**Kick-off: hand-held magnetic rack for 48-well plates**

Cell and protein labs wash magnetic beads in 48-well plates. They need a bench rack that draws the beads down, so the liquid can be pipetted off or the rack and plate turned over together and flicked empty. We expect to sell 300 a year.

**The plate (ANSI/SLAS)**
- Footprint 127.76 x 85.48 mm, ±0.25.
- Flange 2.41, 6.10 or 7.62 mm high, with a ledge at least 1.27 mm wide. Above the flange, most plates are 122.5 to 124.5 mm long.
- 6 x 8 wells at 13.1 mm pitch, centred. Well floors lie 1.0 mm or more above the foot of the skirt.
- A filled plate weighs up to 120 g. Users press it home with up to 30 N, which must not bear on the wells.

**Targets**
- Beads gather within two minutes, where a pipette tip can avoid them.
- The plate stays put through a 3 g flick upside down.
- Whatever holds the plate works with one finger, at 10 N or less, and stays where it is left, open or shut. Changing to another kind of plate may take a tool.
- Finger controls survive a level 50 N push at the middle of their grip.
- No more than 200 x 120 mm in plan with everything open, so that one hand can span it.
- Under 800 g without a plate.
- Used at 4 to 60 °C, and wiped with water or 70% ethanol.
- Works cost under €200, with no more than €3,000 of tooling.

Processes and suppliers are open.

# The design

**What the flick and the finger ask for**

Upside down at 3 g, a 120 g plate pulls with 0.12 x 9.81 x 3 = 3.5 N. That is little. The harder demand is a holder that one finger moves with under 10 N, that stays where it is left, and that suits flanges from 2.41 to 7.62 mm high. The other tight figure is the 1.0 mm under the wells, because the magnets should come as close to the beads as they can.

**Twelve magnets between the wells**

One magnet under each well would mean 48 magnets and 48 bores, and would pull the beads to the middle of the floor, where the pipette tip goes. I put one magnet under the middle of each block of four wells instead. Twelve then serve the plate, in a 4 x 3 grid at 26.2 mm. Each well centre lies 6.55 x √2 = 9.3 mm from its magnet's axis, so the beads are drawn to one side. The cost target also favours twelve.

The magnets are stock N42 discs, 10 mm across and 5 mm thick, with neighbours opposed. They stand on a 1.5 mm sheet of ferritic 430 stainless, which returns their flux underneath and strengthens the field above. The carrier round them is aluminium, because a steel one would short the field past their sides.

The carrier is 4.2 mm thick, so the magnets stand 0.8 mm proud, 0.2 mm under the lowest well floor. The plate's skirt rests on the carrier and takes the 30 N.

**A nest that leaves the long sides open**

Four posts stop the plate across and two pairs of cheeks stop it lengthwise. The opening is 128.5 x 86.3 mm, which leaves the largest plate about 0.5 mm of play. The top 3 mm of the guides slopes at 45 degrees to steer the plate in. Between the posts, 85 mm of each long side is free for fingers.

Separate posts would save chips, but they would add screws, crevices and a tolerance at every joint. I cut posts, cheeks and base from one block of 6061-T6.

The rim slopes back at 20 degrees above and below a ridge, which gives fingers a hold either way up. A hollow of 108 x 76 mm, 7 mm deep, takes about 150 g out of the underside. Without it the rack would weigh about 0.85 kg and miss its target.

**Holding down at the ends**

With the plate in the middle, the 200 x 120 mm limit leaves 35.7 mm at each end but only 16.8 mm at each side. A sliding clip with its finger tab needs 23.8 mm beyond the nest when open, so the clips go at the ends.

A knob that clamps each clip from above would be simple, but the user would have to loosen and tighten two knobs for every plate, and the grip would depend on the hand. I separate the two jobs: friction holds the clip in its stroke, and a screw from below sets its height.

**Friction that is the same at every height**

Each clip lies on the end of an M10 x 1.5 height screw. Above it come a flat washer, a curved spring washer and a thumbscrew, which is tight on its own shoulder. The shoulder is 0.8 + 0.5 + 0.35 = 1.65 mm long, so the spring is always squeezed from 0.55 to 0.35 mm. At 45 N/mm that gives 9 N. With friction of 0.2 on both faces, the clip starts to slide at 2 x 9 x 0.2 = 3.6 N. A spring of 22.5 N would grip the plate harder, but on freshly degreased, dry steel, with friction of 0.4, the clip would start only at 2 x 22.5 x 0.4 = 18 N, 8 N over the limit.

Under a hanging plate the clip would tip about the far edge of the screw's 8 mm end face. It starts to lift at 9 x 4 / 12.7 = 2.8 N, against a share of 1.8 N. The spring then lies flat 0.15 mm further on and the clip can tip no more, so a harder knock can lift the plate by about 0.15 x 12.7 / 4 = 0.5 mm.

**The clip and its reach**

The clip is 0.8 mm stainless 304, 18.5 mm wide in a 19 mm channel, so the cheeks keep it from turning. Its slot allows 6 mm of travel. Shut, the raised nose meets the plate's wall. Open, it stands 3 mm clear of the nest.

A 50 N push on the tab, some 4 mm above the sheet's middle, bends the two strips beside the slot: 50 x 4 / 1.5 = 133 MPa, where 304 yields at 205 MPa or more. The thumbscrew is worse off. Its first engaged thread lies 7.1 mm below mid-grip, and 50 x 7.1 / 1.34 = 265 MPa. Tightening, with some 70 N at its 3 mm radius, adds about 70 x 3 / (0.2 x 3) = 350 N, or 70 MPa. I therefore ask for cold-drawn 303 bar that yields at 400 MPa or more.

**Setting the height from below**

A 5 mm hex key turns the height screw, also when the thumbscrew is mostly sunk between the cheeks on a low flange. The clip travels from 0 to 9.5 mm above the deck. A collar stops the screw at the top, with the clip still 1 mm below the top of the cheeks and 7.5 mm of thread engaged. At the bottom the clip meets the channel floor, and the screw's foot is 1.7 mm off the bench.

**Making 300 a year**

A die for the base would cost many times the tooling budget, so the pieces are cut from stock.
- Base and carrier are milled from plate and anodised. The base takes two set-ups, and its channels run out at both ends, which also lets them drain. The carrier's underside is faced last, because its thickness sets how far the magnets stand up.
- Sheet and clips are laser cut, and the clips get two bends.
- Thumbscrews and height screws are turned from bar. The thumbscrew's shoulder is held to ±0.02 mm, because it sets the spring force.

Bought parts are the magnets, four M2.5 x 10 countersunk and two M3 x 8 socket screws, M4 washers, rubber feet, and spring washers ordered by their load at 0.35 mm.

**Putting it together**

1. Lay the carrier on the sheet. Check each magnet's polarity, glue its hole and let it down on a brass rod through the 2.5 mm hole in the sheet. A wrong one is pushed out the same way.
2. Screw the height screws into the base from below and stick on the feet.
3. Lower the deck between the posts and drive its six screws.
4. Stack clip, washer and spring washer on each height screw and tighten the thumbscrew, holding the height screw with the hex key.
5. Pull each clip with a spring balance. The limits are for handled steel: freshly degreased, a clip starts at 2 x 9 x 0.4 = 7.2 N with the right washer, and a thinner one would leave it too weak for the flick. So rub the faces of clip and washers with a bare finger before stacking them. Above 4 N, change the washer for a thinner one; below 2.5 N, for a thicker one. Then lift each nose with 1.8 N; if the clip tips, fit a thicker washer and pull it again.

**Check against the brief**

- Plate fit: met. The nest takes the largest plate, and the clips' range covers all three flanges. On a 1.27 mm ledge the flange's edge meets the start of the nose's bend, not the flat behind it.
- 30 N kept off the wells: to be tested. The skirt takes the load, but there is only 0.2 mm to spare nominally, and a plate pressed in its middle may sag by more. If it touches, the carrier must be thicker. Magnet heights are checked before the glue cures.
- Beads within two minutes, to one side: to be tested.
- 3 g flick: met with the nominal spring, 2.8 N per clip against 1.8 N. A clip that starts at only 2.5 N has 2.5 / 0.4 = 6.3 N on it and still holds 6.3 x 4 / 12.7 = 2 N, but with friction of 0.25 it would hold only 1.6 N. Assembly must therefore also lift each nose with 1.8 N, and a clip that tips needs a thicker washer.
- Clip at 10 N or less: met on handled steel, to be tested on degreased steel. Handled, it starts at 3.6 N when free. Pressed on a flange with about 3.3 N, it loads the spring to 3.3 x 12.7 / 4 = 10.5 N and starts at 2 x 10.5 x 0.2 = 4.2 N. Freshly degreased and dry, it should start there at 2 x 10.5 x 0.4 = 8.4 N, and with the strongest spring that passes assembly at 2 x 11.4 x 0.4 = 9.1 N, but that friction is a guess, to be checked by pulling degreased clips on a flange. To pull a shut clip open, a fingertip has only 5.7 to 6.7 mm between thumbscrew and tab; that reach is to be tested. If it is too tight, the tab must move out, for which the plan has 12 mm left at each end.
- Stays where left: met, by the same friction. A clip weighs about 3 g and pulls with only 0.1 N at 3 g, against 2.5 N or more.
- 50 N push: met, at 133 of 205 MPa in the clip and 265 + 70 = 335 of 400 MPa in the thumbscrew.
- 200 x 120 mm: met, 176 x 106 mm with the clips open.
- Under 800 g: met, about 0.7 kg.
- 4 to 60 °C: met by the metals and the magnets, which stand 80 °C. The glue and the feet must be chosen for 60 °C too.
- Water and ethanol: met by the anodised aluminium, the stainless steel and the magnets' nickel plating; to be tested for the glue and the rubber feet. Bleach would attack the aluminium and an autoclave would weaken the magnets, so the rack is only wiped.
- Cost under €200: not costed. Twelve stock magnets, a one-piece base and stock screws serve it, but quotes for 300 a year are needed before release.
- Tooling: not costed. No piece needs a mould or a stamping die, but the clip's 1.1 mm nose is too short for an ordinary press brake die and may need a small forming tool, whose price has to be set against the €3,000.

One weak spot stays open: a height screw forced well past first contact can crack the flange or bend the clip. The instructions therefore say to stop turning as soon as that end of the plate has no more play up and down. That doesn't prevent it; the rack needs a key that slips in time, which isn't in the model yet.

design.py (build123d, millimetres) builds the pieces and their assembly, and ends with product, the parts list, where each made piece names the folder of its shop programs. Its other words: bodies: what moves as one, the first standing still; joins: how the copies of a body hold; joints: a tree, each at 0 in the pose drawn; holds_by: the pair that keeps a setting, or hand, or load; flexible: thin and springy; stops: copies that meet at the end of a range; followers: pushed along until they touch; order: each copy with the way it comes from, and how far; show: about six seconds of the product at work; comes_out: pulls right out; carries: the load of its use; yearly: how many are made in a year; spec: the ratings, loads, sizes and flows of such a product; tolerances: datums, sizes and fits that matter, by piece.

FILE: design.py
"""Hand-held magnetic separation rack for 48-well plates."""
from math import cos, radians, sin, tan

from build123d import *


# Base: a slab whose rim slopes away above and below a ridge
FOOT_D, FOOT_H, FOOT_X, FOOT_Y = 10, 5, 73.5, 44
BASE_L, BASE_W, BASE_T = 164, 106.5, 12  # where the slopes meet
CORNER_R, RIDGE_Z, RIM_ANGLE = 7.5, 5, 20
TOP_EDGE_R, RIDGE_R, BOTTOM_EDGE_R, ROOT_R = 2, 3, 1, 0.5
RUN_OUT_R = 2  # of the rounded edge at each guide
HOLLOW_L, HOLLOW_W, HOLLOW_DEPTH, HOLLOW_R = 108, 76, 7, 10  # lightens it for flicking by hand

# SBS nest (ANSI/SLAS 1) between four posts and two pairs of cheeks
NEST_L, NEST_W = 128.5, 86.3
GUIDE_H, LEAD_IN = 17, 3
POST_X, POST_W, POST_OUT, POST_R = 47, 9, 51, 1
HOUSING_OUT, HOUSING_W, CHANNEL_W, CHEEK_R, EDGE_BREAK = 79.5, 31, 19, 0.8, 0.3

# Deck: carrier on a backing sheet, one magnet under every four wells of an SBS 48-well plate
DECK_L, DECK_W, DECK_CORNER = 128, 86, 6
CARRIER_T, BACKING_T = 4.2, 1.5  # the magnets stand 0.8 proud, under well bottoms that lie 1 or more up
LIP_H = 1.4  # the carrier's cut corners reach down past the sheet, just short of the base
BACKING_INSET, BACKING_HOLE = 0.5, 3.4  # clear of the guides' blends, and of the screws
PUSH_HOLE = 2.5  # under each magnet, for a rod that lets it down gently or pushes it out
WELL_PITCH, MAGNET_COLUMNS, MAGNET_ROWS = 13.1, 4, 3
MAGNET_D, MAGNET_HOLE, MOUTH_CHAMFER = 10, 10.2, 0.2
MAGNET_H = 5  # N42, magnetised along its axis, neighbours opposed; it stands on the backing sheet
SCREW_X, SCREW_Y = 60, 22.5
CSK_D, CSK_HEAD, CAP_HEAD, CAP_HEAD_HOLE, CAP_SINK = 6, 5.6, 5.5, 6, 3.4
CSK_M, CSK_CLEAR, CSK_L, CSK_TAP_DEPTH = 2.5, 2.9, 10, 6
CAP_M, CAP_CLEAR, CAP_L, CAP_TAP_DEPTH = 3, 3.4, 8, 7
CSK_CORE, CAP_CORE, CORE_BEYOND = 2.05, 2.5, 2  # tap drills

# Clip, drawn at the top of its travel and shut on a plate 124.5 long above its flange; sizes run from the screws' axis
CLIP_X, CLIP_LIFT = 72.5, 9.5
CLIP_W, CLIP_T, BEND_R, CLIP_CORNER_R, NOSE_CORNER_R = 18.5, 0.8, 0.8, 1, 0.5
TAB_X, TAB_H = 10.5, 7.5
KINK_X, NOSE_ANGLE = -9.2, 20
NOSE_L = 1.1  # as short as can be formed, so that the flat behind it lies on the plate's flange
SLOT_W, STROKE = 4.4, 5
FOLLOW = 1  # further in, until the nose meets the wall of a plate 122.5 long

# Height screw: the clip lies on its end, and a hex key turns it from below, also with the thumbscrew out of reach
LIFT_M, LIFT_PITCH, LIFT_ROOT, LIFT_ROOT_FLAT, LIFT_CHAMFER = 10, 1.5, 8.2, 0.25, 1
LIFT_L, LIFT_CORE = 21, 8.5
COLLAR_D, COLLAR_T, RECESS_D = 11.5, 1.5, 12  # its upper stop, which keeps the clip between the cheeks
RELIEF_D, RELIEF_W = 7.8, 2.5
KEY_AF, KEY_DEPTH, KEY_PILOT_DEPTH = 5.05, 4, 5.5  # for a 5 mm key

# Thumbscrew: tight on its shoulder, so that the spring washer presses the clip alike at every height
HEAD_D, HEAD_H, HEAD_CHAMFER, KNURLS, KNURL_DEPTH = 6, 8.5, 0.4, 30, 0.2
SHOULDER_D, THUMB_M, THUMB_PITCH, SHANK_L, RUN_OUT, TIP_CHAMFER = 4, 3, 0.5, 6, 1, 0.4
THUMB_CORE, THUMB_TAP_DEPTH, MOUTH_D, MOUTH_DEPTH = 2.5, 7.5, 3.25, 1.2  # its hole in the height screw
WASHER_D, WASHER_BORE, WASHER_T = 8, 4.3, 0.5
# The spring washer is bought by its load at the fitted height; once it lies flat, the clip can tip no more
SPRING_T, SPRING_FREE, SPRING_FITTED, SPRING_RATE = 0.2, 0.55, 0.35, 45
SHOULDER_TOLERANCE = 0.02  # on its length, which sets the spring washer's squeeze

DECK_T = BACKING_T + CARRIER_T
FLOOR_Z = BASE_T + DECK_T  # the channel floors lie level with the deck
GUIDE_Z = BASE_T + GUIDE_H
RECESS_DEPTH = FLOOR_Z + CLIP_LIFT - LIFT_L + COLLAR_T
SHOULDER_L = CLIP_T + WASHER_T + SPRING_FITTED
MAGNETS = [(p.position.X, p.position.Y)
           for p in GridLocations(2 * WELL_PITCH, 2 * WELL_PITCH, MAGNET_COLUMNS, MAGNET_ROWS)]
CSK_SCREWS = [(i * SCREW_X, j * SCREW_Y) for i in (-1, 1) for j in (-1, 1)]
CAP_SCREWS = [(-SCREW_X, 0), (SCREW_X, 0)]
CLIPS = [(-CLIP_X, 0), (CLIP_X, 0)]
CORNERS = [(i * DECK_L / 2, j * DECK_W / 2) for i in (-1, 1) for j in (-1, 1)]
FEET = [(i * FOOT_X, j * FOOT_Y) for i in (-1, 1) for j in (-1, 1)]
UP = (Align.CENTER, Align.CENTER, Align.MIN)


def post_plan():
    with BuildSketch() as plan:
        with GridLocations(2 * POST_X, NEST_W / 2 + POST_OUT, 2, 2):
            RectangleRounded(POST_W, POST_OUT - NEST_W / 2, POST_R)
    return plan.sketch


def housing_plan():
    with BuildSketch() as plan:
        with GridLocations(NEST_L / 2 + HOUSING_OUT, 0, 2, 1):
            RectangleRounded(HOUSING_OUT - NEST_L / 2, HOUSING_W, CHEEK_R)
    return plan.sketch


def with_guides(slab, blend):
    """A slab with the posts and clip housings blended into it."""
    with BuildPart() as guided:
        add(slab)
        guides = extrude(Pos(Z=RIDGE_Z) * (post_plan() + housing_plan()), GUIDE_Z - RIDGE_Z)
        fillet(new_edges(slab, guides, combined=guided.part), blend)
    return guided.part


def make_base():
    with BuildPart() as base:
        with BuildSketch(Plane.XY.offset(RIDGE_Z)) as ridge:
            RectangleRounded(BASE_L, BASE_W, CORNER_R)
        extrude(amount=BASE_T - RIDGE_Z, taper=RIM_ANGLE)
        extrude(ridge.sketch, -RIDGE_Z, taper=RIM_ANGLE)
        fillet(base.edges().filter_by_position(Axis.Z, RIDGE_Z - 0.1, RIDGE_Z + 0.1), RIDGE_R)
        fillet(base.edges().group_by(Axis.Z)[-1], TOP_EDGE_R)
        fillet(base.edges().group_by(Axis.Z)[0], BOTTOM_EDGE_R)

        # Guides: a small blend on the flat top, a wider one where the rounded edge runs into them
        add(with_guides(base.part, RUN_OUT_R), mode=Mode.REPLACE)
        flat = Box(2 * BASE_L, 2 * BASE_W, 2 * BASE_T, mode=Mode.PRIVATE)
        add(with_guides(flat, ROOT_R), mode=Mode.INTERSECT)
        with Locations((0, 0, FLOOR_Z)):
            Box(BASE_L, CHANNEL_W, GUIDE_H, align=UP, mode=Mode.SUBTRACT)
        fillet([e for e in base.edges().group_by(Axis.Z)[-1] if abs(e.center().X) < NEST_L / 2 - 1], POST_R)
        chamfer([e for e in base.edges().group_by(Axis.Z)[-1] if abs(e.center().X) > NEST_L / 2 - 1], EDGE_BREAK)

        # Lead-in round the mouth of the nest
        with BuildSketch(Plane.XY.offset(GUIDE_Z - LEAD_IN)):
            Rectangle(NEST_L, NEST_W)
        with BuildSketch(Plane.XY.offset(GUIDE_Z)):
            Rectangle(NEST_L + 2 * LEAD_IN, NEST_W + 2 * LEAD_IN)
        loft(ruled=True, mode=Mode.SUBTRACT)

        # Threads for the height screws, open below, with the recesses in which their collars run
        with Locations(*CLIPS):
            Hole(LIFT_M / 2)
            Hole(RECESS_D / 2, RECESS_DEPTH)

        # Blind tapped holes for the deck
        for places, thread, core, depth in ((CSK_SCREWS, CSK_M, CSK_CORE, CSK_TAP_DEPTH),
                                            (CAP_SCREWS, CAP_M, CAP_CORE, CAP_TAP_DEPTH)):
            with Locations(*[(x, y, BASE_T - depth) for x, y in places]):
                Cylinder(thread / 2, depth, align=UP, mode=Mode.SUBTRACT)
                Hole(core / 2, CORE_BEYOND)

        with BuildSketch():
            RectangleRounded(HOLLOW_L, HOLLOW_W, HOLLOW_R)
        extrude(amount=HOLLOW_DEPTH, mode=Mode.SUBTRACT)
    return base.part


def deck_plan():
    with BuildSketch() as plan:
        Rectangle(DECK_L, DECK_W)
        chamfer(plan.vertices(), DECK_CORNER)
    return plan.sketch


def backing_plan(inset=BACKING_INSET):
    """The deck less the squares in which the carrier's lips stand."""
    with BuildSketch() as plan:
        Rectangle(DECK_L - 2 * inset, DECK_W - 2 * inset)
        with Locations(*CORNERS):
            Rectangle(2 * (DECK_CORNER + inset), 2 * (DECK_CORNER + inset), mode=Mode.SUBTRACT)
    return plan.sketch


def make_carrier():
    with BuildPart() as carrier:
        extrude(deck_plan(), CARRIER_T)
        extrude(deck_plan() - backing_plan(0), LIP_H, dir=(0, 0, -1))
        with Locations(Plane.XY.offset(CARRIER_T)):
            with Locations(*MAGNETS):
                Hole(MAGNET_HOLE / 2)
            with Locations(*CAP_SCREWS):
                CounterBoreHole(CAP_CLEAR / 2, CAP_HEAD_HOLE / 2, CAP_SINK)
            chamfer(carrier.edges().filter_by(GeomType.CIRCLE).group_by(Axis.Z)[-1], MOUTH_CHAMFER)
            with Locations(*CSK_SCREWS):
                CounterSinkHole(CSK_CLEAR / 2, CSK_D / 2, counter_sink_angle=90)
    return carrier.part


def make_backing_sheet():
    with BuildPart() as sheet:
        extrude(backing_plan(), BACKING_T)
        with Locations(*CSK_SCREWS, *CAP_SCREWS):
            Hole(BACKING_HOLE / 2)
        with Locations(*MAGNETS):
            Hole(PUSH_HOLE / 2)
    return sheet.part


def slot_plan():
    """The slot's ends stop the clip on the thumbscrew's shoulder."""
    with BuildSketch() as plan:
        with Locations(((FOLLOW - STROKE) / 2, 0)):
            SlotOverall(STROKE + FOLLOW + SHOULDER_D, SLOT_W)
    return plan.sketch


def make_clip():
    nose = radians(NOSE_ANGLE)
    tip = (KINK_X - NOSE_L * cos(nose), NOSE_L * sin(nose))
    with BuildPart() as clip:
        with BuildSketch(Plane.XZ):
            with BuildLine():
                FilletPolyline(tip, (KINK_X, 0), (TAB_X, 0), (TAB_X, TAB_H), radius=BEND_R + CLIP_T)
                offset(amount=CLIP_T, side=Side.LEFT)
            make_face()
        extrude(amount=CLIP_W / 2, both=True)
        fillet(clip.edges().filter_by(Axis.X).group_by(Axis.Z)[-1], CLIP_CORNER_R)
        fillet(clip.edges().group_by(Axis.X)[1], NOSE_CORNER_R)
        extrude(slot_plan(), CLIP_T, mode=Mode.SUBTRACT)
    return clip.part


def make_thumbscrew():
    with BuildPart() as screw:
        Cylinder(HEAD_D / 2, HEAD_H, align=UP)
        chamfer(screw.edges().sort_by(Axis.Z)[-1], HEAD_CHAMFER)
        with BuildSketch():
            with PolarLocations(HEAD_D / 2, KNURLS):
                RegularPolygon(KNURL_DEPTH, 4)
        extrude(amount=HEAD_H, mode=Mode.SUBTRACT)
        with Locations((0, 0, -SHOULDER_L)):
            Cylinder(SHOULDER_D / 2, SHOULDER_L, align=UP)
        with Locations((0, 0, -SHOULDER_L - SHANK_L)):
            Cylinder(THUMB_M / 2, SHANK_L, align=UP)
        chamfer(screw.edges().sort_by(Axis.Z)[0], TIP_CHAMFER)
    return screw.part


def thread_turn():
    """One turn of the height screw's groove."""
    depth = (LIFT_M - LIFT_ROOT) / 2 + 0.1
    root, mouth = LIFT_ROOT_FLAT / 2, LIFT_ROOT_FLAT / 2 + depth * tan(radians(30))
    with BuildPart() as turn:
        with BuildSketch(Plane.XZ):
            with Locations((LIFT_ROOT / 2, 0)):
                Polygon((0, root), (0, -root), (depth, -mouth), (depth, mouth), align=None)
        sweep(path=Edge.make_helix(LIFT_PITCH, LIFT_PITCH, LIFT_M / 2), is_frenet=True)
    return turn.part


def make_height_screw():
    turn, start = thread_turn(), COLLAR_T + RELIEF_W
    with BuildPart() as screw:
        with Locations((0, 0, start)):
            Cylinder(LIFT_M / 2, LIFT_L - start, align=UP)
        chamfer(screw.edges().sort_by(Axis.Z)[-1], LIFT_CHAMFER)
        for n in range(-1, round((LIFT_L - start) / LIFT_PITCH) + 1):
            add(Pos(Z=start + n * LIFT_PITCH) * turn, mode=Mode.SUBTRACT)
        Cylinder(RELIEF_D / 2, start, align=UP)
        Cylinder(COLLAR_D / 2, COLLAR_T, align=UP)
        chamfer(screw.edges().sort_by(Axis.Z)[0], EDGE_BREAK)
        with Locations((0, 0, LIFT_L)):
            CounterBoreHole(THUMB_CORE / 2, THUMB_M / 2, THUMB_TAP_DEPTH)
            Hole(MOUTH_D / 2, MOUTH_DEPTH)
        Hole(KEY_AF / 2, KEY_PILOT_DEPTH)
        with Locations((0, 0, KEY_PILOT_DEPTH)):
            Cone(KEY_AF / 2, 0, KEY_AF / 2 * tan(radians(20)), align=UP, mode=Mode.SUBTRACT)
        with BuildSketch():
            RegularPolygon(KEY_AF / 2, 6, major_radius=False)
        extrude(amount=KEY_DEPTH, mode=Mode.SUBTRACT)
    return screw.part


def make_washer():
    with BuildPart() as washer:
        Cylinder(WASHER_D / 2, WASHER_T, align=UP)
        Hole(WASHER_BORE / 2)
    return washer.part


def make_spring_washer():
    """Bowed to its free height; its crest bears under the thumbscrew's head."""
    with BuildPart() as spring:
        with BuildSketch(Plane.XZ):
            with BuildLine():
                SagittaArc((-WASHER_D / 2, 0), (WASHER_D / 2, 0), SPRING_FREE - SPRING_T)
                offset(amount=SPRING_T, side=Side.LEFT)
            make_face()
        extrude(amount=WASHER_D, both=True)
        Cylinder(WASHER_D / 2, WASHER_D, mode=Mode.INTERSECT)
        Hole(WASHER_BORE / 2)
    return spring.part


def make_magnet():
    with BuildPart() as magnet:
        Cylinder(MAGNET_D / 2, MAGNET_H, align=UP)
        fillet(magnet.edges().filter_by(GeomType.CIRCLE), 0.4)
    return magnet.part


def make_countersunk_screw():
    head_h = (CSK_HEAD - CSK_M) / 2
    with BuildPart() as screw:
        with Locations((0, 0, -CSK_L)):
            Cylinder(CSK_M / 2, CSK_L, align=UP)
        with Locations((0, 0, -head_h)):
            Cone(CSK_M / 2, CSK_HEAD / 2, head_h, align=UP)
        with BuildSketch():
            RegularPolygon(0.75, 6, major_radius=False)
        extrude(amount=-1.1, mode=Mode.SUBTRACT)
    return screw.part


def make_cap_screw():
    with BuildPart() as screw:
        Cylinder(CAP_HEAD / 2, CAP_M, align=UP)
        chamfer(screw.edges().sort_by(Axis.Z)[-1], 0.25)
        with Locations((0, 0, -CAP_L)):
            Cylinder(CAP_M / 2, CAP_L, align=UP)
        with BuildSketch(Plane.XY.offset(CAP_M)):
            RegularPolygon(1.25, 6, major_radius=False)
        extrude(amount=-1.6, mode=Mode.SUBTRACT)
    return screw.part


def make_foot():
    with BuildPart() as foot:
        with Locations((0, 0, -FOOT_H)):
            Cone(0.42 * FOOT_D, FOOT_D / 2, FOOT_H, align=UP)
        fillet(foot.edges().sort_by(Axis.Z)[0], 1)
    return foot.part


# Heights above the bench
BACKING_Z = FOOT_H + BASE_T
CARRIER_Z = BACKING_Z + BACKING_T
DECK_Z = CARRIER_Z + CARRIER_T
CSK_Z = DECK_Z - (CSK_D - CSK_HEAD) / 2
CLIP_Z = DECK_Z + CLIP_LIFT
LIFT_Z = CLIP_Z - LIFT_L
WASHER_Z = CLIP_Z + CLIP_T
HEAD_Z = CLIP_Z + SHOULDER_L

if __name__ == "__main__":
    base, backing_sheet, carrier = make_base(), make_backing_sheet(), make_carrier()
    clip, thumbscrew, height_screw = make_clip(), make_thumbscrew(), make_height_screw()
    washer, spring_washer, magnet, foot = make_washer(), make_spring_washer(), make_magnet(), make_foot()
    countersunk_screw, cap_screw = make_countersunk_screw(), make_cap_screw()
    assembly = Compound(children=[
        Location((0, 0, FOOT_H)) * base,  # Base-1
        Location((0, 0, BACKING_Z)) * backing_sheet,  # Backing sheet-1
        Location((0, 0, CARRIER_Z)) * carrier,  # Carrier-1
        *[Location((x, y, CARRIER_Z)) * magnet for x, y in MAGNETS],  # Magnet
        *[Location((x, y, CSK_Z)) * countersunk_screw for x, y in CSK_SCREWS],  # Countersunk screw
        *[Location((x, y, DECK_Z - CAP_SINK)) * cap_screw for x, y in CAP_SCREWS],  # Cap screw
        *[Location((x, y, LIFT_Z)) * height_screw for x, y in CLIPS],  # Height screw
        Location((-CLIP_X, 0, CLIP_Z), (0, 0, 180)) * clip,  # Clip-1
        Location((CLIP_X, 0, CLIP_Z)) * clip,  # Clip-2
        *[Location((x, y, WASHER_Z)) * washer for x, y in CLIPS],  # Washer
        *[Location((x, y, HEAD_Z - SPRING_FREE)) * spring_washer for x, y in CLIPS],  # Spring washer
        *[Location((x, y, HEAD_Z)) * thumbscrew for x, y in CLIPS],  # Thumbscrew
        *[Location((x, y, FOOT_H)) * foot for x, y in FEET],  # Foot
    ])


def copies(name, count):
    return [f"{name}-{n + 1}" for n in range(count)]


def turned(flange):
    """Degrees of the height screw that bring the clip down to this height over the deck."""
    return round(360 * (CLIP_LIFT - flange) / LIFT_PITCH)


def slide_act(name, start, end):
    """Friction on both faces of the clip under the spring washer, the same at every height; then the stop."""
    way = 1 if end > start else -1
    breakaway, sliding = (round(2 * friction * PRELOAD, 1) for friction in FRICTION)
    return {"act": name, "joint": "right slide", "from": start, "to": end, "grip": "Clip-2",
            "at": [CLIP_X + TAB_X, 0, CLIP_Z + TAB_H - 2], "hold": "Base-1",
            "by": ["Spring washer-2", ["Clip-2", "Washer-2"], ["Clip-2", "Height screw-2"]],
            "curve": [[start, breakaway], [start + 0.2 * way, sliding], [end - 0.05 * way, sliding], [end, 12]],
            "source": "worked"}


ENDS = [("left", 1, -1), ("right", 2, 1)]  # name, number of its copies, way outward
PRELOAD = SPRING_RATE * (SPRING_FREE - SPRING_FITTED)
FRICTION = 0.2, 0.15  # at rest and sliding, of smooth stainless that is handled and splashed
TURN_OUT = -round(360 * SHANK_L / THUMB_PITCH)
FLANGE = 2.41  # of a plain SBS plate; the clips also take 6.10 and 7.62

product = {
    "name": "Magnetic separation rack for 48-well plates",
    "yearly": 300,
    "pieces": {
        "Base": {"folder": "base", "material": "aluminium 6061-T6", "finish": "aluminium",
                 "threads": [{"male": False, "d": LIFT_M, "pitch": LIFT_PITCH,
                              "from": [x, y, FLOOR_Z], "to": [x, y, RECESS_DEPTH]} for x, y in CLIPS]},
        "Carrier": {"folder": "carrier", "material": "aluminium 6061-T6", "finish": "aluminium"},
        "Backing sheet": {"folder": "backing_sheet", "material": "stainless steel 430", "finish": "stainless steel"},
        "Clip": {"folder": "clip", "material": "stainless steel 304", "finish": "stainless steel"},
        # From cold-drawn bar that yields at 400 MPa or more
        "Thumbscrew": {"folder": "thumbscrew", "material": "stainless steel 303", "finish": "stainless steel",
                       "threads": [{"male": True, "d": THUMB_M, "pitch": THUMB_PITCH,
                                    "from": [0, 0, -SHOULDER_L - RUN_OUT], "to": [0, 0, -SHOULDER_L - SHANK_L]}]},
        "Height screw": {"folder": "height_screw", "material": "stainless steel 303", "finish": "stainless steel",
                         "threads": [{"male": True, "d": LIFT_M, "pitch": LIFT_PITCH,
                                      "from": [0, 0, COLLAR_T + RELIEF_W], "to": [0, 0, LIFT_L]},
                                     {"male": False, "d": THUMB_M, "pitch": THUMB_PITCH,
                                      "from": [0, 0, LIFT_L - MOUTH_DEPTH], "to": [0, 0, LIFT_L - THUMB_TAP_DEPTH]}]},
        "Washer": {"bought": "washer ISO 7092 M4, A2", "material": "stainless steel 304", "finish": "stainless steel"},
        "Spring washer": {"bought": f"curved spring washer {WASHER_BORE} x {WASHER_D} x {SPRING_T}, preset, "
                                    f"{SPRING_FREE} high, load at {SPRING_FITTED}: {PRELOAD:g} N",
                          "material": "stainless spring steel 301", "finish": "stainless steel", "flexible": True},
        "Magnet": {"bought": f"MAGNET {MAGNET_D}x{MAGNET_H}", "finish": "nickel"},
        "Countersunk screw": {"bought": f"ISO10642 M{CSK_M}x{CSK_L}", "finish": "stainless steel"},
        "Cap screw": {"bought": f"ISO4762 M{CAP_M}x{CAP_L}", "finish": "stainless steel"},
        "Foot": {"bought": f"FOOT {FOOT_D}x{FOOT_H}", "finish": "black rubber"},
    },
    "bodies": {"frame": ["Base-1"],
               **{f"{end} height screw": [f"Height screw-{n}"] for end, n, _ in ENDS},
               **{f"{end} thumbscrew": [f"Thumbscrew-{n}"] for end, n, _ in ENDS},
               # Both washers are loose on the shoulder
               **{f"{end} washers": [f"Washer-{n}", f"Spring washer-{n}"] for end, n, _ in ENDS},
               **{f"{end} clip": [f"Clip-{n}"] for end, n, _ in ENDS}},
    "joins": [*[[magnet, "Carrier-1", "glue"] for magnet in copies("Magnet", len(MAGNETS))],
              *[[magnet, "Backing sheet-1", "magnet"] for magnet in copies("Magnet", len(MAGNETS))],
              *[[foot, "Base-1", "glue"] for foot in copies("Foot", len(FEET))]],
    "joints": [joint for end, n, out in ENDS for joint in (
        # The clip, which the cheeks keep from turning, brakes the height screw
        {"name": f"{end} screw", "type": "screw", "on": "frame", "moves": f"{end} height screw",
         "at": [out * CLIP_X, 0, DECK_Z], "axis": [0, 0, -1], "pitch": LIFT_PITCH, "range": [0, turned(0)],
         "holds_by": [f"Height screw-{n}", f"Clip-{n}"]},
        # Undone only to take the clip off for cleaning, with the height screw at its upper stop
        {"name": f"{end} release", "type": "screw", "on": f"{end} height screw", "moves": f"{end} thumbscrew",
         "at": [out * CLIP_X, 0, HEAD_Z], "axis": [0, 0, -1], "pitch": THUMB_PITCH, "range": [TURN_OUT, 0],
         "comes_out": True, "holds_by": [f"Thumbscrew-{n}", f"Spring washer-{n}"]},
        {"name": f"{end} height", "type": "slide", "on": "frame", "moves": f"{end} washers",
         "at": [out * CLIP_X, 0, WASHER_Z], "axis": [0, 0, -1], "range": [0, CLIP_LIFT]},
        {"name": f"{end} slide", "type": "slide", "on": f"{end} washers", "moves": f"{end} clip",
         "at": [out * CLIP_X, 0, CLIP_Z], "axis": [out, 0, 0], "range": [-FOLLOW, STROKE],
         "holds_by": [f"Washer-{n}", f"Clip-{n}"]})],
    "followers": [{"joint": f"{end} height", "between": [f"Clip-{n}", f"Height screw-{n}"], "toward": 1}
                  for end, n, _ in ENDS],
    "stops": [stop for end, n, _ in ENDS for stop in (
        {"joint": f"{end} slide", "at": -FOLLOW, "between": [f"Clip-{n}", f"Thumbscrew-{n}"]},
        {"joint": f"{end} slide", "at": STROKE, "between": [f"Clip-{n}", f"Thumbscrew-{n}"]},
        {"joint": f"{end} screw", "at": 0, "between": [f"Height screw-{n}", "Base-1"]},
        {"joint": f"{end} release", "at": 0, "between": [f"Thumbscrew-{n}", f"Height screw-{n}"]},
        {"joint": f"{end} height", "at": CLIP_LIFT, "between": [f"Clip-{n}", "Base-1"]})],
    "tolerances": {"Thumbscrew": {
        "general": "ISO 2768-mK", "datums": [[(SHOULDER_D + HEAD_D) / 4, 0, 0]],
        "features": [{"at": [(MOUTH_D + SHOULDER_D) / 4, 0, -SHOULDER_L], "place": SHOULDER_TOLERANCE}]}},
    "carries": [{"on": ["Carrier-1"], "newtons": 30}],  # a plate, pressed home by hand
    "spec": {
        "size": [2 * (CLIP_X + TAB_X), round(BASE_W), HEAD_Z + HEAD_H], "grams": 695,
        "mates": [["Carrier-1", "SBS nest"]],
        "wetted": [], "meets": ["water", "ethanol"], "range_c": [4, 60],
        "loads": [
            # A filled plate of 120 g, knocked upside down at 12 g, hangs on the two clips' flats
            *[{"on": f"Clip-{n}", "newtons": 7, "way": [0, 0, 1], "at": [out * (CLIP_X + KINK_X + 0.5), 0, CLIP_Z]}
              for _, n, out in ENDS],
            # A finger's full force on a tab that is at its stop, and sideways on a thumbscrew
            {"on": "Clip-2", "newtons": 50, "way": [-1, 0, 0], "at": [CLIP_X + TAB_X, 0, CLIP_Z + 0.6 * TAB_H]},
            {"on": "Thumbscrew-1", "newtons": 50, "way": [1, 0, 0], "at": [-CLIP_X, 0, HEAD_Z + HEAD_H / 2]},
        ],
        "acts": [
            slide_act("pull clip open", 0, STROKE),
            # The plate goes in only with both clips open, and every clip act is done at both ends
            {"act": "plate in nest", "mate": "SBS plate", "hold": "Base-1", "by": ["weight of the plate"],
             "curve": [[0, -1], [GUIDE_Z - FLOOR_Z, -1]], "source": "worked"},
            slide_act("push clip shut", STROKE, 0),
            # Once for each kind of plate: the clip meets the flange, and 0.1 further on presses it with 3.3 N
            {"act": "set clip height with hex key", "joint": "right screw", "from": 0, "to": turned(FLANGE - 0.1),
             "grip": "Height screw-2", "at": [CLIP_X, -KEY_AF / 2, LIFT_Z + KEY_DEPTH / 2], "hold": "Base-1",
             "by": ["Spring washer-2", ["Height screw-2", "Clip-2"], ["Height screw-2", "Base-1"], "plate's flange"],
             "curve": [[0, 7.6], [turned(FLANGE), 7.6], [turned(FLANGE - 0.05), 17.5], [turned(FLANGE - 0.1), 19]],
             "source": "worked"},
            {"act": "lift", "mate": "bench", "grip": "Base-1", "at": [0, -BASE_W / 2, FOOT_H + RIDGE_Z],
             "by": ["weight"], "curve": [[0, 6.8], [100, 6.8]], "source": "worked"},
            slide_act("pull clip open to unload", 0, STROKE),
            {"act": "plate out of nest", "mate": "SBS plate", "hold": "Base-1", "by": ["weight of the plate"],
             "curve": [[0, 1], [GUIDE_Z - FLOOR_Z, 1]], "source": "worked"},
            {"act": "undo thumbscrew for cleaning", "joint": "right release", "from": 0, "to": TURN_OUT,
             "grip": "Thumbscrew-2", "at": [CLIP_X, -HEAD_D / 2, HEAD_Z + HEAD_H / 2], "hold": "Base-1",
             "by": ["Spring washer-2", ["Thumbscrew-2", "Spring washer-2"], ["Thumbscrew-2", "Height screw-2"]],
             "curve": [[0, 70], [-5, 6], [-180, 1], [TURN_OUT, 1]], "source": "worked"},
        ],
    },
    "order": [
        {"group": "deck", "steps": [{"put": ["Backing sheet-1"]},
                                    {"put": ["Carrier-1"], "from": [0, 0, 1], "travel": 10},
                                    {"put": copies("Magnet", len(MAGNETS)), "from": [0, 0, 1], "travel": 10}]},
        {"put": ["Base-1"]},
        {"put": copies("Height screw", 2), "from": [0, 0, -1], "travel": 35},
        {"put": copies("Foot", len(FEET)), "from": [0, 0, -1], "travel": 10},
        *[{"put": put, "from": [0, 0, 1], "travel": 35} for put in (
            ["@deck"], copies("Cap screw", 2), copies("Countersunk screw", 4), copies("Clip", 2),
            copies("Washer", 2), copies("Spring washer", 2), copies("Thumbscrew", 2))],
    ],
    "show": [
        {"move": {"left slide": STROKE, "right slide": STROKE}, "seconds": 1},
        {"move": {"left screw": turned(FLANGE), "right screw": turned(FLANGE)}, "seconds": 3},
        {"move": {"left slide": -FOLLOW, "right slide": -FOLLOW}, "seconds": 1},
        {"move": {"left slide": STROKE, "right slide": STROKE}, "seconds": 1},
    ],
}
